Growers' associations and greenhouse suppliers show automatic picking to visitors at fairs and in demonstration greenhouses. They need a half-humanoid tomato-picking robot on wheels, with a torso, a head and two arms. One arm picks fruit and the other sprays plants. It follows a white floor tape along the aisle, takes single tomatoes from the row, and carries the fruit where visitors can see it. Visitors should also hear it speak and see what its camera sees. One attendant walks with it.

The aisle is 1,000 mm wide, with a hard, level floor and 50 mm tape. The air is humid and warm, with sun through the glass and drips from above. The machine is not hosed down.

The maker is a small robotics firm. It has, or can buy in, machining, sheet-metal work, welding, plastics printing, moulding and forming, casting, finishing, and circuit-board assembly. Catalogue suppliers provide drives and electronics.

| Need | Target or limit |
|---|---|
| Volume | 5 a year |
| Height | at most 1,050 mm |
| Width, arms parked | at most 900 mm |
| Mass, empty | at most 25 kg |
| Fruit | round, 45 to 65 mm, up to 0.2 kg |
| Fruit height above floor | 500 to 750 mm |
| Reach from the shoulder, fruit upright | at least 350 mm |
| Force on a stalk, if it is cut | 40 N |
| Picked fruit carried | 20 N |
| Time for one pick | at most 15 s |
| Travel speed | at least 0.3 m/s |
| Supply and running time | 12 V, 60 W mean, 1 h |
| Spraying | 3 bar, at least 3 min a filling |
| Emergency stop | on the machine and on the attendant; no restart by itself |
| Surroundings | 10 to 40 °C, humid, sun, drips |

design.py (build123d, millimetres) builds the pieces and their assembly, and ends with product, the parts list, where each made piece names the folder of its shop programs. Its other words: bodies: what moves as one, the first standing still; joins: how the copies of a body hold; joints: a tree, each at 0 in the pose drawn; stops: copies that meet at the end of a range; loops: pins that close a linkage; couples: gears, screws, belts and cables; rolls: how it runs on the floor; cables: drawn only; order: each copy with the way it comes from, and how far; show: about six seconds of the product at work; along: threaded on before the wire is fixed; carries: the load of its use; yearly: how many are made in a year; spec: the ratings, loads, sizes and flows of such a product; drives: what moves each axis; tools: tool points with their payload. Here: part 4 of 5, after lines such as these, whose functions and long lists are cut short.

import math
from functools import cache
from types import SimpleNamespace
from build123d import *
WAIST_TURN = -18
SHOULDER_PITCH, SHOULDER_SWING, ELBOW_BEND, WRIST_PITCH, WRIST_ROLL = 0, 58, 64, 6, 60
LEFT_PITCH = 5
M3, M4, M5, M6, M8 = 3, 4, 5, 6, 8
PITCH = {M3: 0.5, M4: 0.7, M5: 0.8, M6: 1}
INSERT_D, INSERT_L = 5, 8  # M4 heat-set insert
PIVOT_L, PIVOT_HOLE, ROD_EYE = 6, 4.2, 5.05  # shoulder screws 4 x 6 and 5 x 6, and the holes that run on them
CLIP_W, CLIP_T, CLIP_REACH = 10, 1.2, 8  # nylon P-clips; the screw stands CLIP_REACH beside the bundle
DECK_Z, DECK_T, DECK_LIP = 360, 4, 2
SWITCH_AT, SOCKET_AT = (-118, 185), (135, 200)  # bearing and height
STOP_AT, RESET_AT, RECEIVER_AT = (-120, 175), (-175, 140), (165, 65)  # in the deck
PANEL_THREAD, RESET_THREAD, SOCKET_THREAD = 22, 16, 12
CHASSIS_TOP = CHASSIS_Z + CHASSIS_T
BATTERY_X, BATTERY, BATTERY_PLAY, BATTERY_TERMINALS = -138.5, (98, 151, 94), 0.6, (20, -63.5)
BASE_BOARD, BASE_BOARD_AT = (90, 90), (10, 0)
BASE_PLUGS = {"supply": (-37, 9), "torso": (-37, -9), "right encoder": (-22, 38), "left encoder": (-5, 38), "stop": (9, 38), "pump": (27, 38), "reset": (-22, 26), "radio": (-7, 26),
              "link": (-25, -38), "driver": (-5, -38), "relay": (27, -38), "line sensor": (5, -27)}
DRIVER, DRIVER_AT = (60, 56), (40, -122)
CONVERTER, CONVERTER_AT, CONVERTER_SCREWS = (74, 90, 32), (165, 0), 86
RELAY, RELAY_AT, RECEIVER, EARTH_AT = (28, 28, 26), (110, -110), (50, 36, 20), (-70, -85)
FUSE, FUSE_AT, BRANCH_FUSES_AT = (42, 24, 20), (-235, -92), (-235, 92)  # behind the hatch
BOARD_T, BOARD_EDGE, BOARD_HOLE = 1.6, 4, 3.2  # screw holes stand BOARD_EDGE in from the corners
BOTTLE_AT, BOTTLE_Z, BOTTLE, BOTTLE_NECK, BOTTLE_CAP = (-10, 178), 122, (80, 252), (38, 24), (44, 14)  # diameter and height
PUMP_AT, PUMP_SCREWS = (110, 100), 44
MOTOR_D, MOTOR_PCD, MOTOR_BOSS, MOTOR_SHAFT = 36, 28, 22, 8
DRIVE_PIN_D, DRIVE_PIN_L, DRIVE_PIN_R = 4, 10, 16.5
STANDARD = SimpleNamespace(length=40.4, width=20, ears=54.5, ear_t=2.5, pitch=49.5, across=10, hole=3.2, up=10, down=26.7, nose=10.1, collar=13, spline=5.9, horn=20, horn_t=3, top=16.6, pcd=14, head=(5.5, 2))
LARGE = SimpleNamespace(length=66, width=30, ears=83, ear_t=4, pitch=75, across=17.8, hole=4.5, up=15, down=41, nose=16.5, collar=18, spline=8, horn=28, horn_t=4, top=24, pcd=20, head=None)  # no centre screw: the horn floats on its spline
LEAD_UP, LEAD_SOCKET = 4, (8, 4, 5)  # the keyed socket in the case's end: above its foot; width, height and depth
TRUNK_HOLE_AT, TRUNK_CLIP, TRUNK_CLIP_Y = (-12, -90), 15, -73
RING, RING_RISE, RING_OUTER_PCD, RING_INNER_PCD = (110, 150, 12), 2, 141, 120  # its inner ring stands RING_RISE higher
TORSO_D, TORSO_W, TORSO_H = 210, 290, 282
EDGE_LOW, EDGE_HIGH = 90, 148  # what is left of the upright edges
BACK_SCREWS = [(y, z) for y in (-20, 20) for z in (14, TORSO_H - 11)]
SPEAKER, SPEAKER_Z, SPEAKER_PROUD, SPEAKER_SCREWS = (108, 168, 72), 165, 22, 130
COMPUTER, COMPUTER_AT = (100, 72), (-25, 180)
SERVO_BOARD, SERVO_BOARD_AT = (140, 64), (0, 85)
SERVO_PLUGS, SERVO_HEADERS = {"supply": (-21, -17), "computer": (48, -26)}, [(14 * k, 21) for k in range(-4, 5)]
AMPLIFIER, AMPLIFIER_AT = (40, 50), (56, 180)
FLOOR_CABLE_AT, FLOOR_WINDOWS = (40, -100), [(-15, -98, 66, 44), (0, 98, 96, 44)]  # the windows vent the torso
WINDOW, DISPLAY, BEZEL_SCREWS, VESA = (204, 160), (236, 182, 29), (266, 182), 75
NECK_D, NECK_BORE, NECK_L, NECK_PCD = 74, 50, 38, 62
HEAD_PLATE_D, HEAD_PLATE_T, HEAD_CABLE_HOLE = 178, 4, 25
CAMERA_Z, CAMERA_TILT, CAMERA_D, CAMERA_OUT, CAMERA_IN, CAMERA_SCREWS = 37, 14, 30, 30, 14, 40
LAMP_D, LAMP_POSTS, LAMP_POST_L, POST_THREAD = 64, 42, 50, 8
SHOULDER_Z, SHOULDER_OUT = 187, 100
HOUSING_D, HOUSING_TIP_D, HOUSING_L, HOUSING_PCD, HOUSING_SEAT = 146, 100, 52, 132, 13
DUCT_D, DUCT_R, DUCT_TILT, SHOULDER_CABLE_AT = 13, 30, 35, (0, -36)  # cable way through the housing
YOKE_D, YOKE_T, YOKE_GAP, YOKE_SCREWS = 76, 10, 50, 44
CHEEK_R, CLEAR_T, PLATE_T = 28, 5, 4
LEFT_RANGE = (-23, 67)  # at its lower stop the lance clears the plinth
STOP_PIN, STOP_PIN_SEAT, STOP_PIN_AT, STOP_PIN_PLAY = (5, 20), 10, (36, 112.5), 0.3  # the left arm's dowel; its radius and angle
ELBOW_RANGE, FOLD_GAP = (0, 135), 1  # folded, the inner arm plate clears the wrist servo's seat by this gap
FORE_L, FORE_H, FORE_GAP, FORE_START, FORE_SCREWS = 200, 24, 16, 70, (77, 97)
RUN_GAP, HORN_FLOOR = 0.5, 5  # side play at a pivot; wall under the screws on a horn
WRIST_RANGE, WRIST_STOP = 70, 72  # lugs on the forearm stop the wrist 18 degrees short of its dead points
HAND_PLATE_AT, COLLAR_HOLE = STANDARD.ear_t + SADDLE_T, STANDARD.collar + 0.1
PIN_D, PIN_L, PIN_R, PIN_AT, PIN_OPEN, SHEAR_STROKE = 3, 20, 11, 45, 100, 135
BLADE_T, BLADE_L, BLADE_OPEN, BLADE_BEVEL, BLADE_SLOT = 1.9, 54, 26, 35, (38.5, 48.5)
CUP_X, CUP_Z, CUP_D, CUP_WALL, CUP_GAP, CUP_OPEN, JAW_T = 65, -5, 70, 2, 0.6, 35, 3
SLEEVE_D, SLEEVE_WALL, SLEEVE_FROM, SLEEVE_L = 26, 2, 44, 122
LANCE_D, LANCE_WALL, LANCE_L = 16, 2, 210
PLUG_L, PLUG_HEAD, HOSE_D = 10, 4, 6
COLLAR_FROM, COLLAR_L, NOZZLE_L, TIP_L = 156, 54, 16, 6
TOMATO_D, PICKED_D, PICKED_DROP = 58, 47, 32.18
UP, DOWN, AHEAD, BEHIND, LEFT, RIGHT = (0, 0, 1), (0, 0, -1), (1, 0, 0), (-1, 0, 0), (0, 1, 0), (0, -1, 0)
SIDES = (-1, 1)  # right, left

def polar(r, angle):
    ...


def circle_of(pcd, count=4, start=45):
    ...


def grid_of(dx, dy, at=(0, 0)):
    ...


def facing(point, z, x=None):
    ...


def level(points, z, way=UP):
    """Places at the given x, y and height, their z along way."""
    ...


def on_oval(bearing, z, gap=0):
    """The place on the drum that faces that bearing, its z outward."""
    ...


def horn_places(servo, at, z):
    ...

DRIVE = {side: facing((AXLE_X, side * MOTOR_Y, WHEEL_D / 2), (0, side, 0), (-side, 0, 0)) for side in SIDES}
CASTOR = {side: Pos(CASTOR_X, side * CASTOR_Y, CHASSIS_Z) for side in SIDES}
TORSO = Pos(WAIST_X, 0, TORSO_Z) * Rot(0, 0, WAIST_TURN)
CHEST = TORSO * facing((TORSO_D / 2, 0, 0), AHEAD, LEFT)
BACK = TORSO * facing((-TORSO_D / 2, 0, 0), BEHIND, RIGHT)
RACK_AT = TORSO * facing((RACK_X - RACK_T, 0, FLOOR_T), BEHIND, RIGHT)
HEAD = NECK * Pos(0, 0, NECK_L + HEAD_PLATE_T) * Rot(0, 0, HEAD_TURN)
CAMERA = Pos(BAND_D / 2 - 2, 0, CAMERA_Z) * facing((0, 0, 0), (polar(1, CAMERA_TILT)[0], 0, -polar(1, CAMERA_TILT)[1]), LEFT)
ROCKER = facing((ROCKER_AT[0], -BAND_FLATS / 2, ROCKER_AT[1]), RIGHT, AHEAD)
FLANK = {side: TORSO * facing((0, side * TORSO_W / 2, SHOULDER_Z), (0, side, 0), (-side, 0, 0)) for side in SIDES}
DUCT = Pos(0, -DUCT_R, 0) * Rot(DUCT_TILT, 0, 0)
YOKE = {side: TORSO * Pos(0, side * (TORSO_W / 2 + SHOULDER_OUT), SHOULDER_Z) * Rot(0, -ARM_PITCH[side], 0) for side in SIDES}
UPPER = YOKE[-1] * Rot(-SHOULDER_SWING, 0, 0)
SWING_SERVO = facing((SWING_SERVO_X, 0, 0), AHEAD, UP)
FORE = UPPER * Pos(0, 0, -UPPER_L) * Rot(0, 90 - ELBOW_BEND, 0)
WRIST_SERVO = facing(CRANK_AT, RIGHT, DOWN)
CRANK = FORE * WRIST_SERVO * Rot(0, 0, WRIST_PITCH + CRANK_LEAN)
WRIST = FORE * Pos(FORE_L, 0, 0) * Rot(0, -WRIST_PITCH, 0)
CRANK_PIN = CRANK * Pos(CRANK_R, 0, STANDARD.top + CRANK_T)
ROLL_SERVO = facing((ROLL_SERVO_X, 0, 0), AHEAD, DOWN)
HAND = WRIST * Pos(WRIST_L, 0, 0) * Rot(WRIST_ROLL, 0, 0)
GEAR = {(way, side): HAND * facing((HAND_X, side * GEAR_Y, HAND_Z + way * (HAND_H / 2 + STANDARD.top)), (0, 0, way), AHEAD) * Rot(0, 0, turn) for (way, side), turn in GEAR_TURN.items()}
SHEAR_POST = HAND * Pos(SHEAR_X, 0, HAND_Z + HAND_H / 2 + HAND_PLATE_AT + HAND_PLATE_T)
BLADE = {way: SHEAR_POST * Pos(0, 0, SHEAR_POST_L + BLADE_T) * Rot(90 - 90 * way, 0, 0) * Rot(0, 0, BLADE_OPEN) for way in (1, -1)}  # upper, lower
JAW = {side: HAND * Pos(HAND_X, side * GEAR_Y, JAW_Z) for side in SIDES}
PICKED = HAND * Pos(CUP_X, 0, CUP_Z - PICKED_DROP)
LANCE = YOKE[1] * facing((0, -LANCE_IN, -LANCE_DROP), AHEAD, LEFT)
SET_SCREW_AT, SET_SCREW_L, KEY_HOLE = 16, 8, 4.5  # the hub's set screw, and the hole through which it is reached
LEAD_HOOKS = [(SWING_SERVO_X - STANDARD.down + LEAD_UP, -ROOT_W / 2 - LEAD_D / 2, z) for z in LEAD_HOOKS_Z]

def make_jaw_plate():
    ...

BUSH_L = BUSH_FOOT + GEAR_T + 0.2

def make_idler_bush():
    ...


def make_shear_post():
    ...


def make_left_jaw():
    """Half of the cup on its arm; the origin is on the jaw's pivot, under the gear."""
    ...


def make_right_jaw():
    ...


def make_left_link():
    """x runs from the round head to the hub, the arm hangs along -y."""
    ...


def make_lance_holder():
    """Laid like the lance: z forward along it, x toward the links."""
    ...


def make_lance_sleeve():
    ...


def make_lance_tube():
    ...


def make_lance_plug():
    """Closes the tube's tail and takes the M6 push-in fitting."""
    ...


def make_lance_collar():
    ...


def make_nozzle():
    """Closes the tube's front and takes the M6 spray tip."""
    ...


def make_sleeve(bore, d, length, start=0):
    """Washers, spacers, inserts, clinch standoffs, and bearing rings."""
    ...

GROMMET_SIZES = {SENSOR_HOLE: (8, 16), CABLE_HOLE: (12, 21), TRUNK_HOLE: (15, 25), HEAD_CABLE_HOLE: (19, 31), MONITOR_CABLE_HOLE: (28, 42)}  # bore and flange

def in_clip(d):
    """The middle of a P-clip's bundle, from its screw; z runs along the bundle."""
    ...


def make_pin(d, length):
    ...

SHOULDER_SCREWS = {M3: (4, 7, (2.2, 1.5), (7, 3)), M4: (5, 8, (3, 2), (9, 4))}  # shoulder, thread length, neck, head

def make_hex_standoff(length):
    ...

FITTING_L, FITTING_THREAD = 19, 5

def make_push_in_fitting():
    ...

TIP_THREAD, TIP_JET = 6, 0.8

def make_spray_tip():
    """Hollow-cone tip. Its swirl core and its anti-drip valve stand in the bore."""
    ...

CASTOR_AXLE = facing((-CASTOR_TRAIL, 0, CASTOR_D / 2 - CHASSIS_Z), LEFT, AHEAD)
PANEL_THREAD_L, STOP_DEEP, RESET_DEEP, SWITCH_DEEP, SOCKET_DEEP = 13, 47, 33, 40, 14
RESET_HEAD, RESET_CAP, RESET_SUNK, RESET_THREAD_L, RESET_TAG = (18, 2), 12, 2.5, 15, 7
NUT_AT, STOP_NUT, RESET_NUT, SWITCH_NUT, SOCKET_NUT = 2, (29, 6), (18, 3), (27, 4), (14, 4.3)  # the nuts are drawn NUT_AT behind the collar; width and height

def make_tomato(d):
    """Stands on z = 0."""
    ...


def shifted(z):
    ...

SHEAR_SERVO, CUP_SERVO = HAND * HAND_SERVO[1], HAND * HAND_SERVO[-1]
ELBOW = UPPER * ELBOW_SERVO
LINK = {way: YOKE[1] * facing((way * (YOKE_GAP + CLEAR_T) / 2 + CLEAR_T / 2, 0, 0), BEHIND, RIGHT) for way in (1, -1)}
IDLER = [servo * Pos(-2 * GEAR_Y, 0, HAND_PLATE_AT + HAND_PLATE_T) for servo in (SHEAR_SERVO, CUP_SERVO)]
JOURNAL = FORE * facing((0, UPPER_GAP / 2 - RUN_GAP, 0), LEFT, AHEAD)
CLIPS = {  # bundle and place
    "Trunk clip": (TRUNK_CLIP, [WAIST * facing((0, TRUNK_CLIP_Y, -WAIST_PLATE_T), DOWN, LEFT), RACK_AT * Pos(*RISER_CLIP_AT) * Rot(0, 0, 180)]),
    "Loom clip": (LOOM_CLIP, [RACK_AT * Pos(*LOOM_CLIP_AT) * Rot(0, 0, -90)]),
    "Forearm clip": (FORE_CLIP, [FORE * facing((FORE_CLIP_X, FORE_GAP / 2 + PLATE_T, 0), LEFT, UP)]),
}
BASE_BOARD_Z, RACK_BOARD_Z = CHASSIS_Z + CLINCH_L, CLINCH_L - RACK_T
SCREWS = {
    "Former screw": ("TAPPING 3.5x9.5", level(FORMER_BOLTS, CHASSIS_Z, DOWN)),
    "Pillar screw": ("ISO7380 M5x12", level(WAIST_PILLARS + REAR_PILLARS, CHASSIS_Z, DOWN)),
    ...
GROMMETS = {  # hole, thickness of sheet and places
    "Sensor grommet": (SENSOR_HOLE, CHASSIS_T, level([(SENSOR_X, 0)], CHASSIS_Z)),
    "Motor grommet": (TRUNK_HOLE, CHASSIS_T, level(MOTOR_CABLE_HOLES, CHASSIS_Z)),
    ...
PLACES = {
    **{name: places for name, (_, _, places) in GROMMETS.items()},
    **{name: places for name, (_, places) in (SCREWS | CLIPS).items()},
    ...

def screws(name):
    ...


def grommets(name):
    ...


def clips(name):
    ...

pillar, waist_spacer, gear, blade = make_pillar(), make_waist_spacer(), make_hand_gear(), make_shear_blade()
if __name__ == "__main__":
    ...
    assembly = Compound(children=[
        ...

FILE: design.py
        CUP_SERVO * shifted(HAND_PLATE_AT) * make_jaw_plate(),  # Jaw plate-1
        *screws("Hand screw"),  # Hand screw
        *[at * make_idler_bush() for at in IDLER],  # Idler bush
        *[at * shifted(BUSH_L) * make_sleeve(3.2, 7, 0.5) for at in IDLER],  # Idler washer
        *screws("Idler screw"),  # Idler screw
        *[at * gear for at in GEAR.values()],  # Hand gear
        *screws("Gear screw"),  # Gear screw
        *[GEAR[1, side] * Pos(*polar(PIN_R, PIN_AT)) * make_pin(PIN_D, PIN_L) for side in (1, -1)],  # Shear pin
        SHEAR_POST * make_shear_post(),  # Shear post-1
        *screws("Post screw"),  # Post screw
        *[at * blade for at in BLADE.values()],  # Shear blade
        BLADE[1] * shifted(BLADE_T) * make_sleeve(4.3, 9, 0.5),  # Shear washer-1
        JAW[1] * make_left_jaw(),  # Left jaw-1
        JAW[-1] * make_right_jaw(),  # Right jaw-1
        *screws("Jaw screw"),  # Jaw screw
        PICKED * make_tomato(PICKED_D),  # Picked tomato-1
        *[at * make_left_link() for at in LINK.values()],  # Left link
        LINK[1] * shifted(CLEAR_T) * make_hex_standoff(YOKE_GAP),  # Link standoff-1
        *screws("Link screw"),  # Link screw
        LANCE * make_lance_holder(),  # Lance holder-1
        *screws("Lance screw"),  # Lance screw
        LANCE * make_lance_tube(),  # Lance tube-1
        LANCE * make_lance_plug(),  # Lance plug-1
        LANCE * facing((0, 0, -PLUG_HEAD), DOWN) * make_push_in_fitting(),  # Hose fitting-1
        LANCE * shifted(SLEEVE_FROM) * make_lance_sleeve(),  # Lance sleeve-1
        LANCE * shifted(COLLAR_FROM) * make_lance_collar(),  # Lance collar-1
        LANCE * shifted(LANCE_L) * make_nozzle(),  # Nozzle-1
        LANCE * shifted(LANCE_L + NOZZLE_L) * make_spray_tip(),  # Spray tip-1
        *grommets("Sensor grommet"),  # Sensor grommet
        *grommets("Motor grommet"),  # Motor grommet
        *grommets("Plinth grommet"),  # Plinth grommet
        *grommets("Floor grommet"),  # Floor grommet
        *grommets("Shoulder grommet"),  # Shoulder grommet
        *grommets("Neck grommet"),  # Neck grommet
        *grommets("Back grommet"),  # Back grommet
        *clips("Trunk clip"),  # Trunk clip
        *clips("Loom clip"),  # Loom clip
        *screws("Clip screw"),  # Clip screw
        *clips("Forearm clip"),  # Forearm clip
        *screws("Forearm clip screw"),  # Forearm clip screw
    ])


# ======================================================================== product

def n(*names):
    """Copies by name: all of a piece that has a list of places, else the one that is named."""
    found = []
    for name in names:
        found += [f"{name}-{k + 1}" for k in range(len(PLACES[name]))] if name in PLACES else [name if name[-1].isdigit() else f"{name}-1"]
    return found


def half(k, *names):
    """The first or second half of the copies of each piece."""
    found = []
    for name in names:
        count = len(PLACES[name]) // 2 if name in PLACES else 1
        found += [f"{name}-{k * count + j + 1}" for j in range(count)]
    return found


def point(at):
    return [round(v, 3) for v in at.position]


def way(at, local=UP):
    return [round(v, 5) for v in (at * Pos(*local)).position - at.position]


def made(name, material, finish, **more):
    return {name: {"folder": name.lower().replace(" ", "_"), "material": material, "finish": finish, **more}}


def bought(what, finish, material, *parts):
    """The pieces of one bought unit: name, grams, and what else holds for each."""
    return {name: {"bought": what, "finish": finish, "material": material, "grams": grams, **(more[0] if more else {})} for name, grams, *more in parts}


def threads(d, depth, places, male=False, pitch=None):
    return {"threads": [{"male": male, "d": d, "pitch": pitch or PITCH[d], "from": point(at), "to": point(at * shifted(-depth))} for at in places]}


def servo(name, size, grams, stall, amps):
    what = f"hobby servo {'large' if size is LARGE else 'standard'} {grams} g, {size.length:g} x {size.width:g}, metal gears, serial bus, lead socket, 7.4 V {amps} A, {stall} N m, 270 deg, with round horn"
    return {**bought(what, "black plastic", "PA6-GF30", (name, grams - 5)),
            **bought(what, "aluminium", "aluminium", (f"{name} horn", 5, threads(M3, size.horn_t, horn_places(size, Pos(), 0))))}


def hinge(name, on, moves, at, axis=UP, span=None, pose=0, **more):
    return {"name": name, "type": "hinge", "on": on, "moves": moves, "at": point(at), "axis": way(at, axis), **({"range": [v - pose for v in span]} if span else {}), **more}


def drive(joint, case, output, rated, peak, speed):
    return {"joint": joint, "by": n(case, output), "rated": rated, "peak": peak, "speed": speed, "brake": False}


def servo_drive(joint, name, speed, k=1):
    stall = SERVO_KINDS[name][2]
    return drive(joint, f"{name}-{k}", f"{name} horn-{k}", round(stall / 3, 2), stall, speed)  # in steady use a servo bears a third of its stall torque


def shoulder_screw(name, d, grams):
    shoulder, long, (_, neck), _ = SHOULDER_SCREWS[d]
    return bought(f"shoulder screw {shoulder} x {PIVOT_L}, M{d}, 12.9", "blackened steel", "alloy steel 12.9", (name, grams, threads(d, long - neck, [shifted(-neck)], True)))


def hex_standoff(name, length, grams):
    tapped_ends = threads(M3, min(POST_THREAD, length / 2), [shifted(length), facing((0, 0, 0), DOWN)])
    return bought(f"hexagon standoff M3 x {length:g}, female-female, 5.5 across flats, brass", "brass", "brass", (name, grams, tapped_ends))


def put(copies, at=Pos(), local=UP, travel=40):
    return {"put": n(copies) if isinstance(copies, str) else copies, "from": way(at, local), "travel": travel}


def fit(copies, travel=None):
    """Steps that bring small parts in along their own axes, those that point one way together."""
    steps = {}
    for copy in n(copies) if isinstance(copies, str) else copies:
        name, number = copy.rsplit("-", 1)
        at, length = PLACES[name][int(number) - 1], float(SCREWS[name][0].split("x")[1]) if name in SCREWS else 10
        steps.setdefault(tuple(way(at)), put([], at, UP, travel or length + 2))["put"].append(copy)
    return list(steps.values())


def reach_in(copies, at, *moves):
    """Brings copies in by several straight moves, which are listed from their place outward."""
    return {"put": copies, "path": [way(at, move) for move in moves]}


def group(name, steps, at=Pos(), local=UP, travel=60):
    return [{"group": name, "steps": steps}, put(["@" + name], at, local, travel)]


def first(*names):
    return {"put": n(*names)}


AL, SHEET_AL, POM = "aluminium 6061-T6", "aluminium 5052-H32", "acetal (POM)"  # the acetal is a UV-stabilised grade
WHITE, CREAM, SILVER, BLACK = "#f4f4f4 plastic", "#efead2 plastic", "#d3d6de paint", "#0a0a0c plastic"
SERVO_KINDS = {  # case, grams, and torque in N m and current in A when stalled
    "Waist servo": (LARGE, 160, 5.9, 4), "Shoulder servo": (LARGE, 165, 9.6, 6.2), "Swing servo": (STANDARD, 85, 7.8, 6), "Elbow servo": (STANDARD, 80, 6.9, 5),
    "Wrist servo": (STANDARD, 60, 2, 2), "Roll servo": (STANDARD, 60, 2, 2), "Hand servo": (STANDARD, 60, 2, 2),
}
HEADER_SERVOS = [f"{name} servo" for name in ("Shoulder", "Waist", "Shoulder", "Swing", "Elbow", "Wrist", "Roll", "Hand", "Hand")]  # along the servo board, from the robot's left
SIDE_NAMES = ("right", "left")

PIECES = {
    **made("Chassis plate", SHEET_AL, "aluminium"),
    **made("Lower former", "ABS", BLACK),

    **made("Upper former", "ABS", BLACK),
    **made("Skirt", "ABS", BLACK),
    **made("Hatch", "ABS", BLACK),
    **made("Deck", "ASA", WHITE),
    **made("Pillar", AL, "aluminium"),
    **made("Battery clamp", "PA12", "black plastic"),
    **made("Wheel guard", "PA12", "black plastic"),
    **made("Sensor mast", "PA12", "black plastic"),
    **made("Motor block", AL, "aluminium"),
    **made("Wheel hub", AL, "aluminium"),
    **made("Wheel", "PA6", WHITE),
    **made("Tyre", "rubber", "#d8d8d8 rubber"),
    **made("Hub cap", AL, "#303034 anodised aluminium"),
    **made("Side rail", "aluminium 6063-T6", "aluminium"),
    **made("Outrigger", "aluminium 6063-T6", "aluminium"),
    **made("Tray post", "aluminium 6063-T6", "aluminium"),
    **made("Tray foot", POM, "black plastic"),
    **made("Crush sleeve", AL, "aluminium"),
    **made("Tray plate", SHEET_AL, "aluminium"),
    **made("Tray", "PP", WHITE),
    **made("Plinth", SHEET_AL, "aluminium"),
    **made("Waist spacer", AL, "aluminium"),
    **made("Waist plate", SHEET_AL, "aluminium"),
    **made("Centring disc", AL, "aluminium"),
    **made("Torso floor", SHEET_AL, SILVER),
    **made("Side panel", SHEET_AL, SILVER),
    **made("Chest shell", SHEET_AL, SILVER),
    **made("Back shell", SHEET_AL, SILVER),
    **made("Torso top", SHEET_AL, SILVER),
    **made("Board rack", SHEET_AL, "aluminium"),
    **made("Bottle holder", "PA12", WHITE),
    **made("Monitor back", "ABS", WHITE),
    **made("Monitor bezel", "PA12", WHITE),
    **made("Neck", POM, WHITE),
    **made("Head plate", "ABS", WHITE),
    **made("Head band", "PA12", "#b4b5be plastic"),
    **made("Shoulder mount", SHEET_AL, "aluminium"),
    **made("Shoulder beam", AL, "aluminium"),
    **made("Shoulder housing", POM, CREAM),
    **made("Shoulder shaft", AL, "aluminium"),
    **made("Hub disc", "acrylic", "clear"),
    **made("Left hub disc", "acrylic", "clear"),
    **made("Yoke base", "acrylic", "clear"),
    **made("Front cheek", "acrylic", "clear"),
    **made("Rear cheek", POM, CREAM),
    **made("Upper arm block", "PA12", CREAM),
    **made("Outer arm plate", POM, CREAM),
    **made("Inner arm plate", POM, CREAM),
    **made("Servo saddle", POM, "black plastic"),
    **made("Elbow block", "PA12", CREAM),
    **made("Elbow journal", AL, "aluminium"),
    **made("Forearm plate", POM, CREAM),
    **made("Wrist crank", "PA12", CREAM),
    **made("Wrist rod", SHEET_AL, "#efead2 paint"),
    **made("Wrist block", "PA12", CREAM),
    **made("Wrist cap", "PA12", CREAM),
    **made("Hand frame", "PA12", "#3a2018 plastic"),
    **made("Shear plate", SHEET_AL, "aluminium"),
    **made("Jaw plate", SHEET_AL, "aluminium"),
    **made("Hand gear", AL, "#c9b98a anodised aluminium"),
    **made("Idler bush", "brass C360", "brass"),
    **made("Shear post", "brass C360", "brass"),
    **made("Shear blade", "stainless steel 420", "stainless steel"),
    **made("Left jaw", "PA12", "#f0cfa8 plastic"),
    **made("Right jaw", "PA12", "#f0cfa8 plastic"),
    **made("Left link", "acrylic", "clear"),
    **made("Lance holder", "PA12", WHITE),
    **made("Lance tube", "PVC", "#2a78d8 plastic"),
    **made("Lance plug", "brass C360", "brass"),
    **made("Lance sleeve", "acrylic", "clear"),
    **made("Lance collar", "ABS", WHITE),
    **made("Nozzle", "PVC", "#1488d8 plastic"),
    **made("Base board", "FR4", "green plastic"),
    **made("Servo board", "FR4", "green plastic"),
    **{name: {"bought": size} for name, (size, _) in SCREWS.items()},
    **{name: {"bought": SCREWS[name][0], "finish": "blackened steel"} for name in ("Skirt screw", "Hatch screw")},
    "Castor nut": {"bought": "ISO7040 M8"},
    **{name: {"bought": "ISO7040 M5"} for name in ("Rail nut", "Foot nut")},
    **{name: {"bought": "ISO10511 M4"} for name in ("Cheek nut", "Receiver nut")},
    **{name: {"bought": "ISO10511 M3"} for name in ("Elbow servo nut", "Arm plate nut", "Forearm nut")},
    **{name: {"bought": "CLINCH M4"} for name in ("Chassis nut", "Floor nut", "Rack nut")},
    "Back nut": {"bought": "CLINCH M3"},
    "Battery nut": {"bought": "CLINCH M5"},
    **{name: {"bought": "ISO7089 M4"} for name in ("Tray washer", "Yoke washer", "Cheek washer", "Earth washer")},
    **{name: {"bought": "STANDOFF M3x8"} for name in ("Base standoff", "Rack standoff")},
    **{name: {"bought": f"rubber grommet for a {hole} mm hole, {hole} x {GROMMET_SIZES[hole][0]}, {sheet} mm panel", "finish": "black rubber", "material": "rubber", "flexible": True} for name, (hole, sheet, _) in GROMMETS.items()},
    **{name: {"bought": f"nylon P-clip {d} mm, {CLIP_W} wide, M4, black", "finish": "black plastic", "material": "PA6", "flexible": True} for name, (d, _) in CLIPS.items()},
    "Set screw": {"bought": f"ISO4026 M4x{SET_SCREW_L}"},
    "Drive pin": {"bought": f"ISO2338 {DRIVE_PIN_D}x{DRIVE_PIN_L}"},
    "Stop pin": {"bought": f"ISO2338 {STOP_PIN[0]}x{STOP_PIN[1]}"},
    "Insert": {"bought": f"INSERT M4x{INSERT_L}"},
    "Idler washer": {"bought": "ISO7089 M3"},
    "Shear washer": {"bought": "DIN137 M4"},
    **{f"Wheel bearing {ring} ring": {"bought": "BEARING 6805"} for ring in ("outer", "inner")},
    **bought(f"hardened dowel pin {PIN_D} m6 x {PIN_L}, steel, ISO 8734", "ground steel", "hardened steel, 60 HRC", ("Shear pin", 1.1)),
    **bought("large or penny washer ISO7093 M5, 15 x 1, zinc steel", "zinc steel", "mild steel", ("Rail washer", 1.2)),
    **bought("push-in pneumatic fitting M6, 6 mm tube, straight, 10 bar", "nickel", "brass", ("Hose fitting", 11.4, threads(M6, FITTING_THREAD, [Pos()], True))),
    **bought("thin section ball bearing 6807-2RS, 35 x 47 x 7", "steel", "steel", ("Shoulder bearing outer ring", 19), ("Shoulder bearing inner ring", 9)),
    **shoulder_screw("Pivot screw", M3, 1.7),
    **shoulder_screw("Rod screw", M4, 3.4),
    **bought("shaft snap ring SW 35 x 1.5, groove 33.9 x 1.6", "blackened spring steel", "spring steel", ("Snap ring", 3, {"flexible": True})),
    **hex_standoff("Link standoff", YOKE_GAP, 10.4),
    **hex_standoff("Lamp post", LAMP_POST_L, 10.4),
    **hex_standoff("Wrist axle", FORE_GAP - 2 * RUN_GAP, 2.6),
    **bought("planetary gear motor 36 mm, 12 V, 60 rpm, 3 N m, encoder", "steel", "steel", ("Gear motor", 400, threads(M3, 7, level(circle_of(MOTOR_PCD), 0))), ("Gear motor shaft", 10)),
    **bought("swivel castor, top plate 77 x 67, 75 x 25 rubber, 60 kg", "zinc steel", "steel", ("Castor plate", 153), ("Castor fork", 194), ("Castor wheel", 92, {"finish": "grey rubber", "material": "rubber"})),
    **bought("turntable ball bearing ring 150 x 110, aluminium", "aluminium", "aluminium", ("Turntable outer ring", 125, threads(M4, 9, level(circle_of(RING_OUTER_PCD, 4, 22.5), 0, DOWN))), ("Turntable inner ring", 145, threads(M4, 9, level(circle_of(RING_INNER_PCD), RING[2] + 2)))),
    **{piece: entry for name, kind in SERVO_KINDS.items() for piece, entry in servo(name, *kind).items()},
    **bought("sealed lead-acid battery 12 V 12 Ah", "dark grey plastic", "ABS", ("Battery", 3600)),
    **bought("blade fuse block with 40 A fuse", "black plastic", "PA6", ("Fuse block", 30)),
    **bought("two-way blade fuse block with two 5 A fuses", "black plastic", "PA6", ("Branch fuse block", 30)),
    **bought("relay 12 V 40 A with fixing tab", "black plastic", "PA6", ("Stop relay", 35)),
    **bought("step-down converter 12 V to 7.4 V 40 A, potted", "aluminium", "aluminium", ("Servo supply", 380)),
    **bought("dual H-bridge motor driver board 12 V 2 x 7 A, varnished", "red plastic", "FR4", ("Motor driver", 40)),
    **bought("line sensor board, five modulated infrared elements, range 20 to 60 mm, 5 V", "blue plastic", "FR4", ("Line sensor", 12)),
    **bought("emergency stop button 22 mm, 40 mm head, twist release, 1 NC", "black plastic", "PA6", ("Stop button", 14, threads(PANEL_THREAD, PANEL_THREAD_L, [Pos()], True, 1.5)),
             ("Stop button head", 14, {"finish": "red plastic"}), ("Stop button nut", 4, threads(PANEL_THREAD, STOP_NUT[1], [shifted(-NUT_AT)], pitch=1.5)), ("Stop button contacts", 17)),
    **bought("stainless push button 16 mm with nut, momentary, 1 NO, 3 A", "stainless steel", "stainless steel 304", ("Reset button", 13.7, threads(RESET_THREAD, RESET_THREAD_L, [Pos()], True, 1)), ("Reset button cap", 2.3),
             ("Reset button nut", 2.4, {"finish": "nickel", "material": "brass", **threads(RESET_THREAD, RESET_NUT[1], [shifted(-NUT_AT)], pitch=1)})),
    **bought("radio stop receiver 12 V 1 W, its 5 A contact opens on stop or lost signal, with belt transmitter", "black plastic", "ABS", ("Radio stop", 45)),
    **bought("rotary main switch 22 mm, 12 V 50 A", "black plastic", "PA6", ("Main switch", 60, threads(PANEL_THREAD, PANEL_THREAD_L, [Pos()], True, 1))),
    **bought("panel nut M22 x 1", "black plastic", "PA6", ("Switch nut", 2, threads(PANEL_THREAD, SWITCH_NUT[1], [shifted(-NUT_AT)], pitch=1))),
    **bought("DC barrel socket, panel 5.5 x 2.5, M12, 24 V 5 A", "black plastic", "PA6", ("Charge socket", 2.6, threads(SOCKET_THREAD, SOCKET_DEEP, [Pos()], True, 1)),
             ("Socket nut", 2, {"finish": "nickel", "material": "brass", **threads(SOCKET_THREAD, SOCKET_NUT[1], [shifted(-NUT_AT)], pitch=1)})),
    **bought("two-way loudspeaker box 8 ohm 15 W", BLACK, "ABS", ("Loudspeaker", 620, threads(M4, 10, level([(0, y * SPEAKER_SCREWS / 2) for y in SIDES], -SPEAKER[2], DOWN))), ("Loudspeaker ring", 4, {"finish": "chrome"})),
    **bought("single-board vision computer 12 V 10 W, USB, HDMI", "green plastic", "FR4", ("Vision computer", 110)),
    **bought("class D amplifier board 12 V 15 W", "blue plastic", "FR4", ("Amplifier", 20)),
    **bought("open-frame colour display 10.4 inch, 12 V 8 W, VESA 75", "#182430 plastic", "ABS", ("Display", 650, threads(M4, 8, level(grid_of(VESA, VESA), 0, DOWN)))),
    **bought("diaphragm pump 12 V 7 W, 0.3 l/min at 3 bar, push-in ports for 6 mm tube", "white plastic", "PP", ("Pump", 110)),
    **bought("washer bottle 1 l with 38 mm neck, vented screw cap and push-in outlet", "white plastic", "HDPE", ("Bottle", 75, threads(BOTTLE_NECK[0], BOTTLE_CAP[1] - 2, [shifted(BOTTLE[1])], True, 3)),
             ("Bottle cap", 6, threads(BOTTLE_NECK[0], BOTTLE_CAP[1] - 2, [Pos()], pitch=3))),
    **bought("hollow-cone spray tip M6, 0.8 mm, swirl core, anti-drip valve 0.7 bar, 0.3 l/min at 3 bar", "#1488d8 plastic", POM, ("Spray tip", 1, threads(M6, TIP_THREAD, [Pos()], True))),
    **bought("party lamp dome 176 mm, faceted", "#d5d7e2 plastic", "PS", ("Dome", 120)),
    **bought(f"USB board camera with {CAMERA_D} mm lens barrel, 5 V 1 W", "#1c1c20 plastic", "aluminium", ("Camera", 70)),
    **bought("LED lamp board 12 V 3 W", "white plastic", "aluminium", ("Lamp", 45)),
    **bought("lit rocker switch 12 V 10 A, cut-out 28.5 x 22", "black plastic", "PA6", ("Lamp switch", 10), ("Lamp switch rocker", 2, {"finish": "#c8202c plastic"})),
    **bought("tomato", "#ee3324 plastic", "fruit", ("Tomato", 90, {"prop": True})),
    **bought("tomato with stalk", "#ee3324 plastic", "fruit", ("Stalked tomato", 92, {"prop": True})),
    **bought("small tomato", "#ee3324 plastic", "fruit", ("Picked tomato", 60, {"prop": True})),
}

TURNING_WHEEL = ("Wheel bearing inner ring", "Gear motor shaft", "Wheel hub", "Set screw", "Drive pin", "Wheel", "Tyre", "Hub cap", "Wheel screw")
TURNING_SHOULDER = ("Shoulder servo horn", "Shoulder shaft", "Snap ring", "Shaft screw", "Yoke base", "Yoke washer", "Yoke screw", "Cheek screw", "Cheek washer", "Cheek nut")
BODIES = {
    "base": n("Chassis plate"),
    **{f"{name} wheel": half(k, *TURNING_WHEEL) for k, name in enumerate(SIDE_NAMES)},
    **{f"{name} castor": half(k, "Castor fork") for k, name in enumerate(SIDE_NAMES)},
    **{f"{name} castor wheel": half(k, "Castor wheel") for k, name in enumerate(SIDE_NAMES)},
    "torso": n("Torso floor", "Waist servo horn", "Turntable inner ring", "Centring disc", "Inner ring screw", "Waist horn screw", "Floor screw", "Shoulder servo screw", "Housing screw", "Shoulder beam", "Beam screw",
               "Board rack", "Rack standoff", "Loudspeaker", "Loudspeaker ring", "Speaker screw", "Vision computer", "Servo board", "Amplifier", "Rack board screw", "Stop pin",
               "Chest shell", "Back shell", "Back screw", "Monitor back", "Display", "Monitor bezel", "Display screw", "Bezel screw", "Torso top", "Neck", "Neck screw", "Head plate", "Head band",
               "Band screw", "Dome", "Dome screw", "Camera", "Camera screw", "Lamp switch", "Lamp switch rocker", "Lamp post", "Lamp", "Lamp screw",
               "Lamp post screw", "Floor nut", "Rack nut", "Back nut", "Trunk clip-2", "Loom clip", "Clip screw-2", "Clip screw-3", "Floor grommet", "Shoulder grommet", "Neck grommet", "Back grommet")
    + [copy for k in (0, 1) for copy in half(k, "Side panel", "Shoulder mount", "Shoulder servo", "Shoulder housing")] + [f"Shoulder bearing outer ring-{k}" for k in (1, 2, 3, 4)],
    "right shoulder": half(0, *TURNING_SHOULDER) + n("Shoulder bearing inner ring-1", "Shoulder bearing inner ring-2", "Hub disc", "Front cheek", "Rear cheek", "Swing servo horn", "Swing horn screw"),
    "upper arm": n("Upper arm block", "Swing servo", "Swing servo screw", "Outer arm plate", "Inner arm plate", "Arm plate bolt", "Arm plate nut", "Servo saddle", "Elbow servo", "Elbow servo bolt", "Elbow servo nut"),
    "forearm": n("Elbow block", "Elbow servo horn", "Elbow journal", "Elbow horn screw", "Wrist servo", "Wrist servo screw", "Forearm plate-1", "Forearm plate-2", "Forearm bolt", "Forearm nut",
                 "Forearm clip", "Forearm clip screw"),
    "crank": n("Wrist crank", "Wrist servo horn", "Crank screw", "Insert-1", "Rod screw-1"),
    "rod": n("Wrist rod"),
    "wrist": n("Wrist block", "Roll servo", "Wrist cap", "Roll servo screw", "Wrist axle", "Pivot screw-1", "Pivot screw-2", "Insert-2", "Rod screw-2"),
    "hand": n("Hand frame", "Roll servo horn", "Roll horn screw", "Hand servo-1", "Hand servo-2", "Servo saddle-2", "Servo saddle-3", "Shear plate", "Jaw plate", "Hand screw", "Idler bush-1", "Idler bush-2",
              "Idler washer-1", "Idler washer-2", "Idler screw", "Shear post", "Post screw", "Pivot screw-3", "Shear washer"),
    "shear gear": n("Hand gear-1", "Hand servo horn-1", "Shear pin-1") + half(0, "Gear screw"),
    "shear idler": n("Hand gear-2", "Shear pin-2"),
    "upper blade": n("Shear blade-1"),
    "lower blade": n("Shear blade-2"),
    "left jaw": n("Hand gear-3", "Hand servo horn-2", "Left jaw", "Picked tomato") + half(1, "Gear screw", "Jaw screw"),
    "right jaw": n("Hand gear-4", "Right jaw") + half(0, "Jaw screw"),
    "left arm": half(1, *TURNING_SHOULDER) + n("Shoulder bearing inner ring-3", "Shoulder bearing inner ring-4", "Left hub disc", "Left link-1", "Left link-2", "Link standoff", "Link screw", "Lance holder", "Lance screw",
                                               "Lance tube", "Lance plug", "Hose fitting", "Lance sleeve", "Lance collar", "Nozzle", "Spray tip"),
}


def joins(kind, *pairs):
    return [[a, b, kind] for one, other in pairs for a in n(one) for b in n(other)]


# Every screw in a metal thread without a lock nut is set with medium threadlocker; beside acrylic, with a plastics-safe grade.
JOINS = (
    joins("press", ("Base standoff", "Chassis plate"), ("Chassis nut", "Chassis plate"), ("Battery nut", "Chassis plate"), ("Rack standoff", "Board rack"), ("Rack nut", "Board rack"), ("Floor nut", "Torso floor"))  # clinched
    + joins("press", *[(f"Back nut-{k + 1}", "Torso floor" if z < EDGE_LOW else "Torso top") for k, (_, z) in enumerate(BACK_SCREWS)])  # clinched
    + joins("press", ("Insert-1", "Wrist crank"), ("Insert-2", "Wrist block"))  # knurled and melted in
    + joins("press", ("Shear pin-1", "Hand gear-1"), ("Shear pin-2", "Hand gear-2"), ("Stop pin", "Shoulder housing-2"))
    + joins("press", *[(f"{a}-{k}", f"{b}-{k}") for k in (1, 2) for a, b in (("Wheel bearing inner ring", "Wheel hub"), ("Drive pin", "Wheel hub"))])
    + joins("press", *[(f"Shoulder bearing {a} ring-{k}", f"Shoulder {b}-{(k + 1) // 2}") for k in (1, 2, 3, 4) for a, b in (("outer", "housing"), ("inner", "shaft"))])
    + joins("weld", ("Outrigger", "Tray post"), ("Tray post", "Tray plate"))
    + joins("glue", ("Tyre-1", "Wheel-1"), ("Tyre-2", "Wheel-2"), ("Upper former", "Deck"), ("Torso top", "Side panel-1"), ("Torso top", "Side panel-2"))
    + joins("glue", *[("Chest shell", piece) for piece in ("Torso floor", "Torso top", "Side panel-1", "Side panel-2")])
    + joins("glue", ("Lance tube", "Lance holder"), ("Lance sleeve", "Lance holder"), ("Lance collar", "Lance tube"), ("Nozzle", "Lance tube"), ("Lance plug", "Lance tube"))
    + joins("glue", ("Wrist axle", "Wrist block"))
    + joins("snap", ("Lamp switch", "Head band"), ("Sensor grommet", "Chassis plate"), ("Motor grommet", "Chassis plate"), ("Plinth grommet", "Plinth"), ("Floor grommet", "Torso floor"),
            ("Shoulder grommet-1", "Side panel-1"), ("Shoulder grommet-2", "Side panel-2"), ("Neck grommet", "Torso top"), ("Back grommet", "Back shell"))
    + joins("snap", ("Snap ring-1", "Shoulder shaft-1"), ("Snap ring-2", "Shoulder shaft-2"))
    + joins("rests", ("Bottle", "Bottle holder"), ("Tomato", "Tray"), ("Stalked tomato", "Tray"))
    + joins("rests", ("Picked tomato", "Left jaw"))  # it lies in both jaws and drops when they open
)

JOINTS = [
    *[hinge(f"{name} wheel", "base", f"{name} wheel", DRIVE[side], (0, 0, side)) for name, side in zip(SIDE_NAMES, SIDES)],
    *[hinge(f"{name} castor swivel", "base", f"{name} castor", CASTOR[side]) for name, side in zip(SIDE_NAMES, SIDES)],
    *[hinge(f"{name} castor wheel", f"{name} castor", f"{name} castor wheel", CASTOR[side] * CASTOR_AXLE) for name, side in zip(SIDE_NAMES, SIDES)],
    hinge("waist", "base", "torso", TORSO, UP, (-100, 100), WAIST_TURN),
    hinge("shoulder pitch", "torso", "right shoulder", YOKE[-1], RIGHT, (-45, 135), SHOULDER_PITCH),
    hinge("shoulder swing", "right shoulder", "upper arm", UPPER, BEHIND, (-12, 100), SHOULDER_SWING),
    hinge("elbow", "upper arm", "forearm", FORE, RIGHT, ELBOW_RANGE, ELBOW_BEND),
    hinge("wrist crank", "forearm", "crank", CRANK, UP, (-WRIST_RANGE, WRIST_RANGE), WRIST_PITCH),
    hinge("rod pin", "crank", "rod", CRANK_PIN),
    hinge("wrist pitch", "forearm", "wrist", WRIST, RIGHT),
    hinge("wrist roll", "wrist", "hand", HAND, AHEAD, (-90, 90), WRIST_ROLL),
    hinge("cup", "hand", "left jaw", JAW[1], UP, (0, CUP_OPEN)),
    hinge("cup idler", "hand", "right jaw", JAW[-1]),
    hinge("shears", "hand", "shear gear", GEAR[1, 1], UP, (0, SHEAR_STROKE)),
    hinge("shear idler", "hand", "shear idler", GEAR[1, -1]),
    hinge("upper blade", "hand", "upper blade", SHEAR_POST),
    hinge("lower blade", "hand", "lower blade", SHEAR_POST),
    hinge("left shoulder", "torso", "left arm", YOKE[1], RIGHT, LEFT_RANGE, LEFT_PITCH),
]


def drive_steps(k):
    at = DRIVE[SIDES[k]]
    steps = [{"put": half(k, "Motor block")}, put(half(k, "Gear motor", "Gear motor shaft"), at, DOWN, 30), *fit(half(k, "Motor screw"), 35),
             *group(f"hub {k + 1}", [{"put": half(k, "Wheel hub")}, put(half(k, "Drive pin"), at, UP, 30), put(half(k, "Wheel bearing outer ring", "Wheel bearing inner ring"), at, DOWN, 30)], at, UP, 30),
             put(half(k, "Set screw"), at, AHEAD, 25),
             *group(f"wheel {k + 1}", [{"put": half(k, "Wheel")}, put(half(k, "Tyre"), at, UP, 25)], at, UP, 25), put(half(k, "Hub cap"), at, UP, 10), *fit(half(k, "Wheel screw"))]
    return group(f"drive {k + 1}", steps, local=DOWN, travel=40) + fit(half(k, "Block screw"))


def shoulder_steps(k):
    at = FLANK[SIDES[k]]
    bearing = lambda j: [f"Shoulder bearing {ring} ring-{2 * k + j}" for ring in ("outer", "inner")]
    # The outer bearing is pressed on the bare shaft. The inner one follows inside the housing, by a sleeve on both its rings, with the shaft's flange on the anvil.
    shaft = group(f"shaft {k + 1}", [{"put": half(k, "Shoulder shaft")}, put(bearing(2), at, DOWN, 45)], at, UP, 45)
    housing = [{"put": half(k, "Shoulder housing")}, *shaft, put(bearing(1), at, DOWN, 35), put(half(k, "Snap ring"), at, DOWN, 25)]
    disc = [put("Stop pin", at, UP, 12), put("Left hub disc", at, UP, 10)] if k else [put("Hub disc", at, UP, 10)]
    steps = [{"put": half(k, "Side panel")}, *fit(half(k, "Shoulder grommet")), put(half(k, "Shoulder mount"), at, DOWN, 25), *group(f"housing {k + 1}", housing, at, UP, 30), *fit(half(k, "Housing screw")),
             put(half(k, "Shoulder servo", "Shoulder servo horn"), at, DOWN, 30), *fit(half(k, "Shaft screw"), 50), *fit(half(k, "Shoulder servo screw")),
             *disc, put(half(k, "Yoke base"), at, UP, 10), *fit(half(k, "Yoke washer")), *fit(half(k, "Yoke screw"))]
    return group(f"flank {k + 1}", steps) + fit(n("Floor screw")[2 * k:2 * k + 2])


def hand_steps(k):
    at = (SHEAR_SERVO, CUP_SERVO)[k]
    plate = group("shear plate", [first("Shear plate"), put("Shear post", at, UP, 10), *fit("Post screw")], at, UP, 15) if k == 0 else [put("Jaw plate", at, UP, 15)]
    gear = lambda j: group(f"shear gear {j}", [first(f"Hand gear-{j}"), put(f"Shear pin-{j}", at, UP, 10)], at, UP, 15) if k == 0 else [put(f"Hand gear-{j + 2}", at, UP, 15)]
    return [put(half(k, "Hand servo"), at, UP, 35), put(f"Servo saddle-{k + 2}", at, UP, 12), *plate, *fit(half(k, "Hand screw")), put(half(k, "Hand servo horn"), at, UP, 15), put(half(k, "Idler bush"), at, UP, 15),
            *gear(1), *fit(half(k, "Gear screw")), *gear(2), put(half(k, "Idler washer"), at, UP, 10), *fit(half(k, "Idler screw"))]


def yoke_bolts(k):
    return [*fit(half(k, "Cheek washer")), *fit(half(k, "Cheek screw")), *fit(half(k, "Cheek nut"))]


def rail_steps(k):
    return group(f"rail {k + 1}", [{"put": half(k, "Side rail")}, *fit(n("Crush sleeve")[2 * k:2 * k + 2], 30)], local=DOWN)


def back_nuts(low):
    return fit([f"Back nut-{k + 1}" for k, (_, z) in enumerate(BACK_SCREWS) if (z < EDGE_LOW) == low])


DECK_STEPS = [
    first("Deck"), put("Upper former", local=DOWN), put(n("Stop button", "Stop button head"), travel=20), put("Stop button nut", local=DOWN, travel=20), put("Stop button contacts", local=DOWN, travel=15),
    put(n("Reset button", "Reset button cap")), put("Reset button nut", local=DOWN, travel=35), put("Radio stop", local=DOWN), *fit("Receiver screw"), *fit("Receiver nut"),
]
WAIST_STEPS = [  # the servo is screwed tight last, where the centring disc holds it
    first("Waist plate"), put(n("Turntable outer ring", "Turntable inner ring"), travel=20), *fit("Outer ring screw"), put("Centring disc", travel=10),
    put(n("Waist servo", "Waist servo horn"), local=DOWN, travel=30), *fit("Waist servo screw"), *fit("Trunk clip-1"), *fit("Clip screw-1"),
]
BASE_STEPS = [
    first("Chassis plate"), put("Base standoff", local=DOWN, travel=12), *fit(n("Chassis nut", "Battery nut")), *fit("Sensor grommet"), *fit("Motor grommet"), put("Lower former"), *fit("Former screw"),
    put(n("Wheel guard-1", "Wheel guard-2")), *fit("Guard screw"), *fit("Pillar"), *fit("Pillar screw"),
    *[put(half(k, "Castor plate", "Castor fork", "Castor wheel"), local=DOWN) for k in (0, 1)],
    *[reach_in(n("Castor bolt")[k::2], Pos(), (0, 0, -20), (0, side * 20, 0), (0, 0, -80)) for k, side in enumerate(SIDES)], *fit("Castor nut"),
    *rail_steps(0), *rail_steps(1), *fit(half(0, "Rail washer")), *fit("Rail bolt"), *fit(half(0, "Rail nut")),
    *group("outrigger", [first("Outrigger"), put("Tray post"), put("Tray plate"), *fit(n("Crush sleeve")[4:], 30), put("Tray foot", local=DOWN), *fit("Foot bolt"), *fit("Foot nut")], local=DOWN), *fit(half(1, "Rail washer")), *fit("Outrigger bolt"), *fit(half(1, "Rail nut")),
    *drive_steps(0), *drive_steps(1),
    *group("line sensor", [first("Sensor mast"), put("Line sensor", local=DOWN, travel=15), *fit("Sensor screw")], local=DOWN, travel=20), *fit("Mast screw"),
    put("Battery"), put("Battery clamp"), *fit("Battery bolt"),
    put(n("Base board", "Motor driver")), *fit("Base board screw"), put(n("Servo supply", "Stop relay", "Fuse block", "Branch fuse block")), *fit("Module screw"), *fit("Earth washer"), *fit("Earth screw"),
    put(n("Pump", "Bottle holder")), *fit("Sprayer screw", 90), put("Bottle"),
    put("Skirt", travel=290), *fit(half(0, "Skirt screw")),
    put("Charge socket", on_oval(*SOCKET_AT), UP, 25), put("Socket nut", on_oval(*SOCKET_AT), DOWN, 25),
    put("Main switch", on_oval(*SWITCH_AT), UP, 45), put("Switch nut", on_oval(*SWITCH_AT), DOWN, 42),
    *group("deck", DECK_STEPS), *fit(half(1, "Skirt screw")), put("Bottle cap", travel=20), *group("plinth", [first("Plinth"), *fit("Plinth grommet")]), *fit("Plinth screw"), *fit("Waist spacer"),
    *group("waist", WAIST_STEPS), *fit("Waist bolt"),
    put("Hatch", local=BEHIND), *fit("Hatch screw"),
]
HEAD_STEPS = [
    first("Head plate"), *fit("Lamp post"), *fit("Lamp post screw"), put("Neck", local=DOWN), *fit(half(0, "Neck screw")), put("Lamp"), *fit("Lamp screw"),
    *group("head band", [first("Head band"), put("Camera", HEAD * CAMERA, DOWN, 45), *fit("Camera screw"), put(n("Lamp switch", "Lamp switch rocker"), HEAD * ROCKER, UP, 25),
                         put("Dome", travel=20), *fit("Dome screw")], travel=90), *fit("Band screw"),
    *group("torso top", [first("Torso top"), *back_nuts(False), *fit("Neck grommet")], local=DOWN),
    *group("rack", [first("Board rack"), put("Rack standoff", RACK_AT, DOWN, 12), *fit("Rack nut"), put(n("Loudspeaker", "Loudspeaker ring"), RACK_AT, DOWN), *fit("Speaker screw")], local=DOWN), *fit(half(1, "Neck screw")),
]
TORSO_STEPS = [
    *group("torso floor", [first("Torso floor"), *fit("Floor nut"), *back_nuts(True), *fit("Floor grommet")]), *fit("Waist horn screw"), *fit("Inner ring screw"), *shoulder_steps(0), *shoulder_steps(1),
    put("Shoulder beam", TORSO, BEHIND, 130), *fit("Beam screw"),
    *group("head", HEAD_STEPS, travel=290), reach_in(n("Floor screw")[4:6], TORSO, (0, 0, 30), (70, 0, 0)),
    put(n("Vision computer", "Servo board", "Amplifier"), RACK_AT), *fit("Rack board screw"), *fit(n("Trunk clip-2", "Loom clip")), *fit(n("Clip screw")[1:]),
    put("Chest shell", CHEST, UP, 100),
    *group("back", [first("Monitor back"), put("Display", BACK), put("Monitor bezel", BACK), *fit("Bezel screw"), put("Back shell", BACK, DOWN), *fit("Display screw"), put("Back grommet", BACK, DOWN, 12)], BACK, UP, 100), *fit("Back screw"),
]
HAND_STEPS = [
    first("Wrist block"), put("Wrist axle", WRIST, LEFT, 20), *fit("Insert-2"), put(n("Roll servo", "Roll servo horn"), WRIST, AHEAD, 35), put("Wrist cap", WRIST, AHEAD, 20), *fit("Roll servo screw"),
    put("Hand frame", HAND, AHEAD, 10), *fit("Roll horn screw"), *hand_steps(0), *hand_steps(1),
    put("Shear blade-2", HAND, UP, 20), put("Shear blade-1", HAND, UP, 20), put("Shear washer", HAND, UP, 10), *fit("Pivot screw-3", 16),
    *[reach_in(n(jaw), HAND, (0, 0, -4), (10, 0, 0), (0, 0, -15)) for jaw in ("Left jaw", "Right jaw")], *fit("Jaw screw"),  # the cup passes in front of the jaw plate
]
ELBOW_STEPS = [first("Outer arm plate"), put("Servo saddle", ELBOW, DOWN, 10), put(n("Elbow servo", "Elbow servo horn"), ELBOW, DOWN, 25), *fit("Elbow servo bolt"), *fit("Elbow servo nut")]
FOREARM_STEPS = [
    first("Elbow block"), put(n("Wrist servo", "Wrist servo horn"), FORE, RIGHT, 35), *fit("Wrist servo screw"),
    put("Forearm plate-1", FORE, RIGHT, 10), put("Forearm plate-2", FORE, LEFT, 10), *fit("Forearm bolt"), *fit("Forearm nut"), *fit("Forearm clip"), *fit("Forearm clip screw"),
    put("Wrist crank", FORE, RIGHT, 10), *fit("Insert-1"), *fit("Crank screw"),
]
ARM_STEPS = [
    *group("upper arm", [first("Upper arm block"), put(n("Swing servo", "Swing servo horn"), UPPER, AHEAD, 35), *fit("Swing servo screw"),
                         put("Front cheek", UPPER, AHEAD, 10), *fit("Swing horn screw"), put("Rear cheek", UPPER, BEHIND, 10)], YOKE[-1], RIGHT, 40), *yoke_bolts(0),
    *group("elbow", ELBOW_STEPS, UPPER, RIGHT, 50), *fit("Arm plate bolt"), *group("forearm", FOREARM_STEPS, UPPER, LEFT, 40),
    put("Inner arm plate", UPPER, LEFT, 15), *fit("Arm plate nut"), put("Elbow journal", JOURNAL, UP, 10), *fit("Elbow horn screw"),
    *group("hand", HAND_STEPS, FORE, AHEAD, 30), *fit(n("Pivot screw")[:2], 16), put("Wrist rod", FORE, RIGHT, 10), *fit("Rod screw", 16),
    *group("lance", [first("Lance holder"), put("Lance tube", LANCE, UP, 65), put("Lance plug", LANCE, DOWN, 15), put("Hose fitting", LANCE, DOWN, 10), put("Lance sleeve", LANCE, UP, 185), put("Lance collar", LANCE, UP, 60), put("Nozzle", LANCE, UP, 15),
                     put("Spray tip", LANCE, UP, 10), put("Left link-2", LANCE, DOWN, 10), put("Link standoff", YOKE[1], LEFT, 20), put("Left link-1", YOKE[1], LEFT, 40), *fit("Lance screw"), *fit("Link screw")], YOKE[1], LEFT, 60), *yoke_bolts(1),
]


def via(body, frame, *stations):
    """Points on a cable's way: a place and a heading, in that frame."""
    return [[body, point(frame * Pos(*at)), way(frame, Vector(heading).normalized())] for at, heading in stations]


def cable(d, colour, *parts):
    return {"d": d, "finish": f"{colour} plastic", "through": [station for part in parts for station in part]}


def jumper(body, frame, d, colour, a, b, rise=25):
    """A lead that arches between two terminals which look along z."""
    over = ((a[0] + b[0]) / 2, (a[1] + b[1]) / 2, max(a[2], b[2]) + rise)
    return cable(d, colour, via(body, frame, (a, UP), (over, (b[0] - a[0], b[1] - a[1], 0)), (b, DOWN)))


def on_board(centre, z, at, high=0):
    return centre[0] + at[0], centre[1] + at[1], z + BOARD_T + high


def in_base(*stations):
    return via("base", Pos(), *stations)


def in_torso(*stations):
    return via("torso", TORSO, *stations)


def on_rack(*stations):
    return via("torso", RACK_AT, *stations)


def into_servo(body, at, size=STANDARD):
    return via(body, at, ((size.nose + 12, 0, LEAD_UP - size.down), BEHIND), ((size.nose, 0, LEAD_UP - size.down), BEHIND))


def through_shoulder(side):
    return [("torso", FLANK[side] * facing((*SHOULDER_CABLE_AT, -18), UP, AHEAD)), ("torso", FLANK[side] * facing((*SHOULDER_CABLE_AT, 0), (0, -0.1, 1), AHEAD)), ("torso", FLANK[side] * DUCT * shifted(24)), ("torso", FLANK[side] * DUCT * shifted(52))]


def beside(stations, offset, heading=UP):
    """One lead of a bundle, so far off the stations' middle."""
    return [via(body, at, ((*offset, 0), heading))[0] for body, at in stations]


def strand(stations, k, r, count=6):
    """One of several leads that are twisted round the stations."""
    return [beside([station], polar(r, 360 * k / count + 25 * j))[0] for j, station in enumerate(stations)]


def through_clip(body, name, k=0, turn=Pos()):
    d, places = CLIPS[name]
    return [(body, places[k] * in_clip(d) * turn * shifted(z)) for z in (-CLIP_W / 2, CLIP_W / 2)]


def up_neck(y):
    return in_torso(((14, y, SHOULDER_Z + HOUSING_PCD / 2), (-0.3, 0, 1)), ((4, y, TORSO_H - 2), UP), ((4, y, TORSO_H + NECK_L + HEAD_PLATE_T + 2), UP))


CORES, MAIN_D = (("red", 1.25), ("black", -1.25)), 4.5
BASE_PLUG = {name: on_board(BASE_BOARD_AT, BASE_BOARD_Z, at) for name, at in BASE_PLUGS.items()}
SERVO_PLUG = {name: on_board(SERVO_BOARD_AT, RACK_BOARD_Z, at) for name, at in {**SERVO_PLUGS, **dict(enumerate(SERVO_HEADERS))}.items()}
PLUS, MINUS = ((BATTERY_X + x * BATTERY_TERMINALS[0], BATTERY_TERMINALS[1], CHASSIS_TOP + BATTERY[2] + 6) for x in SIDES)
EARTH, PUMP_IN, PUMP_OUT = (*EARTH_AT, CHASSIS_TOP + 3), *((PUMP_AT[0] + x * 8, PUMP_AT[1], CHASSIS_TOP + 76) for x in SIDES)
FUSE_IN, FUSE_OUT = ((FUSE_AT[0] + x, FUSE_AT[1], CHASSIS_TOP + FUSE[2]) for x in (14, 42))
LOGIC_IN, LOGIC_OUT, CHARGE_IN, CHARGE_OUT = ((BRANCH_FUSES_AT[0] + x, BRANCH_FUSES_AT[1] + y, CHASSIS_TOP + FUSE[2]) for y in (-6, 6) for x in (14, 42))

RELAY_IN, RELAY_COIL, RELAY_OUT = ((RELAY_AT[0] + x, RELAY_AT[1], CHASSIS_TOP + RELAY[2]) for x in (12, 21, 30))
SUPPLY_PLUS, SUPPLY_MINUS, SUPPLY_OUT = ((CONVERTER_AT[0] + x, CONVERTER_AT[1] + y, CHASSIS_TOP + CONVERTER[2]) for x, y in ((-34, -34), (-34, -18), (-34, 10)))
DRIVER_PLUS, DRIVER_MINUS, DRIVER_LOGIC = (on_board(DRIVER_AT, BASE_BOARD_Z, at, high) for at, high in (((-23, 6), 10), ((-23, -6), 10), ((0, -22), 9)))
AMPLIFIER_IN, AMPLIFIER_AUDIO, AMPLIFIER_OUT = (on_board(AMPLIFIER_AT, RACK_BOARD_Z, at, 10) for at in ((0, 19), (-6, -19), (5, -19)))
COMPUTER_SUPPLY, COMPUTER_USB, COMPUTER_VIDEO, COMPUTER_AUDIO, COMPUTER_PINS = (on_board(COMPUTER_AT, RACK_BOARD_Z, at, high) for at, high in (((42, 8), 8), ((6, 28), 15), ((-24, 28), 15), ((42, -8), 8), ((0, -31), 9)))
SWITCH_BACK, SOCKET_BACK = (on_oval(*at) * facing((0, 0, -deep), DOWN, AHEAD) for at, deep in ((SWITCH_AT, SWITCH_DEEP), (SOCKET_AT, SOCKET_DEEP)))
TRUNK = [  # up through the plinth and a clip, in a slack loop beside the waist, and through the torso's floor to a second clip
    *[("base", facing((*TRUNK_HOLE_AT, DECK_Z + z), UP, RIGHT)) for z in (-50, 4)], *through_clip("base", "Trunk clip", 0, Rot(0, 0, 180)),
    *[("base", facing(at, heading, RIGHT)) for at, heading in (((78, -90, 386), (1, 0, -0.35)), ((120, -86, 374), (1, 0.5, 0)), ((144, -60, 400), UP), ((124, -86, 424), (-1, -1, 0)), ((64, -108, 398), BEHIND))],
    *[("torso", TORSO * facing((*FLOOR_CABLE_AT, z), UP, RIGHT)) for z in (-8, 8)], *through_clip("torso", "Trunk clip", 1, Rot(180, 0, 180)),
]
IN_TRUNK = {"hose": polar(4.4, 0), "12 V": polar(4.9, 73), "red": polar(5.15, 130), "black": polar(5.15, 184), "link": polar(5.5, 228), "waist": polar(5.5, -70)}
LOOM = [*through_clip("torso", "Loom clip", 0, Rot(0, 0, 90)), *through_shoulder(-1),  # then a bight, which gives the arm its whole range
        ("torso", TORSO * facing((-24, -232, 100), (-0.55, -0.5, -0.7), AHEAD)), ("torso", TORSO * facing((-60, -264, 50), (-0.1, -1, 0), AHEAD)),
        ("upper arm", UPPER * facing((-34, 55, -102), (0.6, -0.55, -0.5), AHEAD)), ("forearm", FORE * facing((30, 37, -6), (1, -0.1, 0), UP))]
HAND_LOOM = [("forearm", FORE * facing((62, 31, -11), (1, -0.45, 0), UP)), *through_clip("forearm", "Forearm clip"), ("forearm", FORE * facing((FORE_L - 30, 22, 0), (1, 0.15, 0), UP))]
ARM_LEADS = [  # how far each runs with the loom, its colour, and its own end
    (9, "#b0b0b0", via("upper arm", UPPER, ((-24, 26, -112), RIGHT), ((-22, -8, -92), (0.15, -0.6, 1)), ((-16.5, -15.5, -56), (0.1, 0, 1)), *[(at, UP) for at in LEAD_HOOKS], ((LEAD_HOOKS[0][0], -7, 23), LEFT))
     + into_servo("upper arm", UPPER * SWING_SERVO)[1:]),
    (9, "#d08a30", via("upper arm", UPPER, ((-24, 18, -142), (-0.2, -1, -0.5)), ((-20, -28, -165), (0.5, -1, -0.2))) + into_servo("upper arm", ELBOW)),
    (9, "#b84a28", via("forearm", FORE, ((22, 34, -30), (1, -0.4, -0.6))) + into_servo("forearm", FORE * WRIST_SERVO)),
    (10, "#e8e4dc", strand(HAND_LOOM, 0, 1.8, 3) + via("wrist", WRIST, ((4, 24, -22), (0.5, -0.3, -1)), ((17, 10, -36), RIGHT)) + into_servo("wrist", WRIST * ROLL_SERVO)),
    (10, "#e8e4dc", strand(HAND_LOOM, 1, 1.8, 3) + via("wrist", WRIST, ((22, 30, 22), (1, 0.1, 0.8))) + via("hand", HAND, ((0, 54, 22), (1, 0.2, 0))) + into_servo("hand", SHEAR_SERVO)),
    (10, "#8a4030", strand(HAND_LOOM, 2, 1.8, 3) + via("wrist", WRIST, ((22, 34, 14), (1, 0.3, 0.7))) + via("hand", HAND, ((0, 58, 8), (1, 0.2, 0))) + into_servo("hand", CUP_SERVO)),
]

# Electrics
# 12 V, 38 A with every drive stalled: battery, 40 A fuse, main switch, all in 4 mm2; the returns meet on the earth screw. The charge socket joins ahead of the switch, through a 5 A fuse of its own.
#   Behind a 5 A fuse: base board (Arduino Nano, 5 V converter 0.5 A, pump 0.6 A on a MOSFET) and, through it and the 12 V trunk (3 A), amplifier, computer, display, and the head lamp behind its rocker switch.
#   Behind the stop relay (40 A): motor driver (10 A) and servo supply (24 A).
# Stop: the button's opening contact and the radio stop's contact lie in series with a relay on the base board, which holds itself in and feeds the stop relay's coil and the pump.
#   After a stop, no drive has power until the reset button is pressed. The operator wears the radio stop's transmitter.
# Wheel motors, 12 V, 5 A stalled: motor driver (2 x 7 A), one two-core lead each; their encoders and the line sensor (5 V) go to the base board.
# 7.4 V, 40 A: servo supply, 4 mm2 trunk, XT60 plug, servo board. Nine servos (2 to 6.2 A stalled, 35.4 A in all) have a fuse (4 or 7 A), a 10 A header and a three-core lead (0.5 mm2) each,
#   which is plugged at both ends. Over the bus they report their position and take limits of speed and torque: after a stop they start slowly from where they lie, and the cup closes with 4 N a jaw.
#   They have no brakes, so the arm sinks through its gears when stopped.
# Signals: computer to camera (USB), display (HDMI), amplifier (audio), servo board (serial) and base board (serial link in the trunk).
# Leads are threaded through grommets and ducts before their contacts go into the plugs; the HDMI plug passes its grommet whole.
CABLES = [
    cable(MAIN_D, "red", in_base((PLUS, UP), ((-188, -74, 240), (-1, -0.2, 0)), (FUSE_IN, DOWN))),
    cable(MAIN_D, "red", in_base((FUSE_OUT, UP), ((-170, -122, 178), (1, -0.5, 0.2))), via("base", SWITCH_BACK, ((-5, 0, 0), DOWN))),
    cable(MAIN_D, "red", via("base", SWITCH_BACK, ((5, 0, 0), UP)), in_base(((-90, -135, 195), (1, 0, 0.1)), ((85, -125, 190), (1, 0.2, -0.3)), (RELAY_IN, DOWN))),
    cable(MAIN_D, "red", via("base", SWITCH_BACK, ((0, 5, 0), UP)), in_base(((-116, -95, 228), (-0.2, 1, 0.5)), ((-200, 55, 215), (-0.4, 1, -0.8)), (LOGIC_IN, DOWN))),
    cable(2.5, "red", in_base((LOGIC_OUT, UP), ((-160, 72, 226), (1, -0.5, 0.2)), ((-55, 20, 205), (1, -0.3, -0.8)), (BASE_PLUG["supply"], DOWN))),
    cable(MAIN_D, "black", in_base((MINUS, UP), ((-86, -74, 238), (1, -0.7, 0)), (EARTH, DOWN))),
    jumper("base", Pos(), 2.5, "black", EARTH, BASE_PLUG["supply"], 45),
    jumper("base", Pos(), MAIN_D, "black", EARTH, DRIVER_MINUS, 40),
    jumper("base", Pos(), MAIN_D, "black", EARTH, SUPPLY_MINUS, 60),
    jumper("base", Pos(), MAIN_D, "red", RELAY_OUT, DRIVER_PLUS, 45),
    jumper("base", Pos(), MAIN_D, "red", RELAY_OUT, SUPPLY_PLUS, 35),
    jumper("base", Pos(), 3, "grey", RELAY_COIL, BASE_PLUG["relay"], 55),
    jumper("base", Pos(), 3, "grey", DRIVER_LOGIC, BASE_PLUG["driver"], 45),
    cable(2, "red", via("base", SOCKET_BACK, ((2, 0, 0), UP)), in_base((CHARGE_IN, DOWN))),
    jumper("base", Pos(), MAIN_D, "red", CHARGE_OUT, FUSE_OUT, 115),
    cable(2, "black", via("base", SOCKET_BACK, ((-2, 0, 0), UP)), in_base(((-172, 60, 232), (0.5, -1, 0)), ((-76, -50, 215), (0.2, -0.6, -1)), (EARTH, DOWN))),
    cable(4, "yellow", in_base(((*STOP_AT, DECK_Z - STOP_DEEP), DOWN), ((-40, 95, 235), (1, -0.8, -0.6)), (BASE_PLUG["stop"], DOWN))),
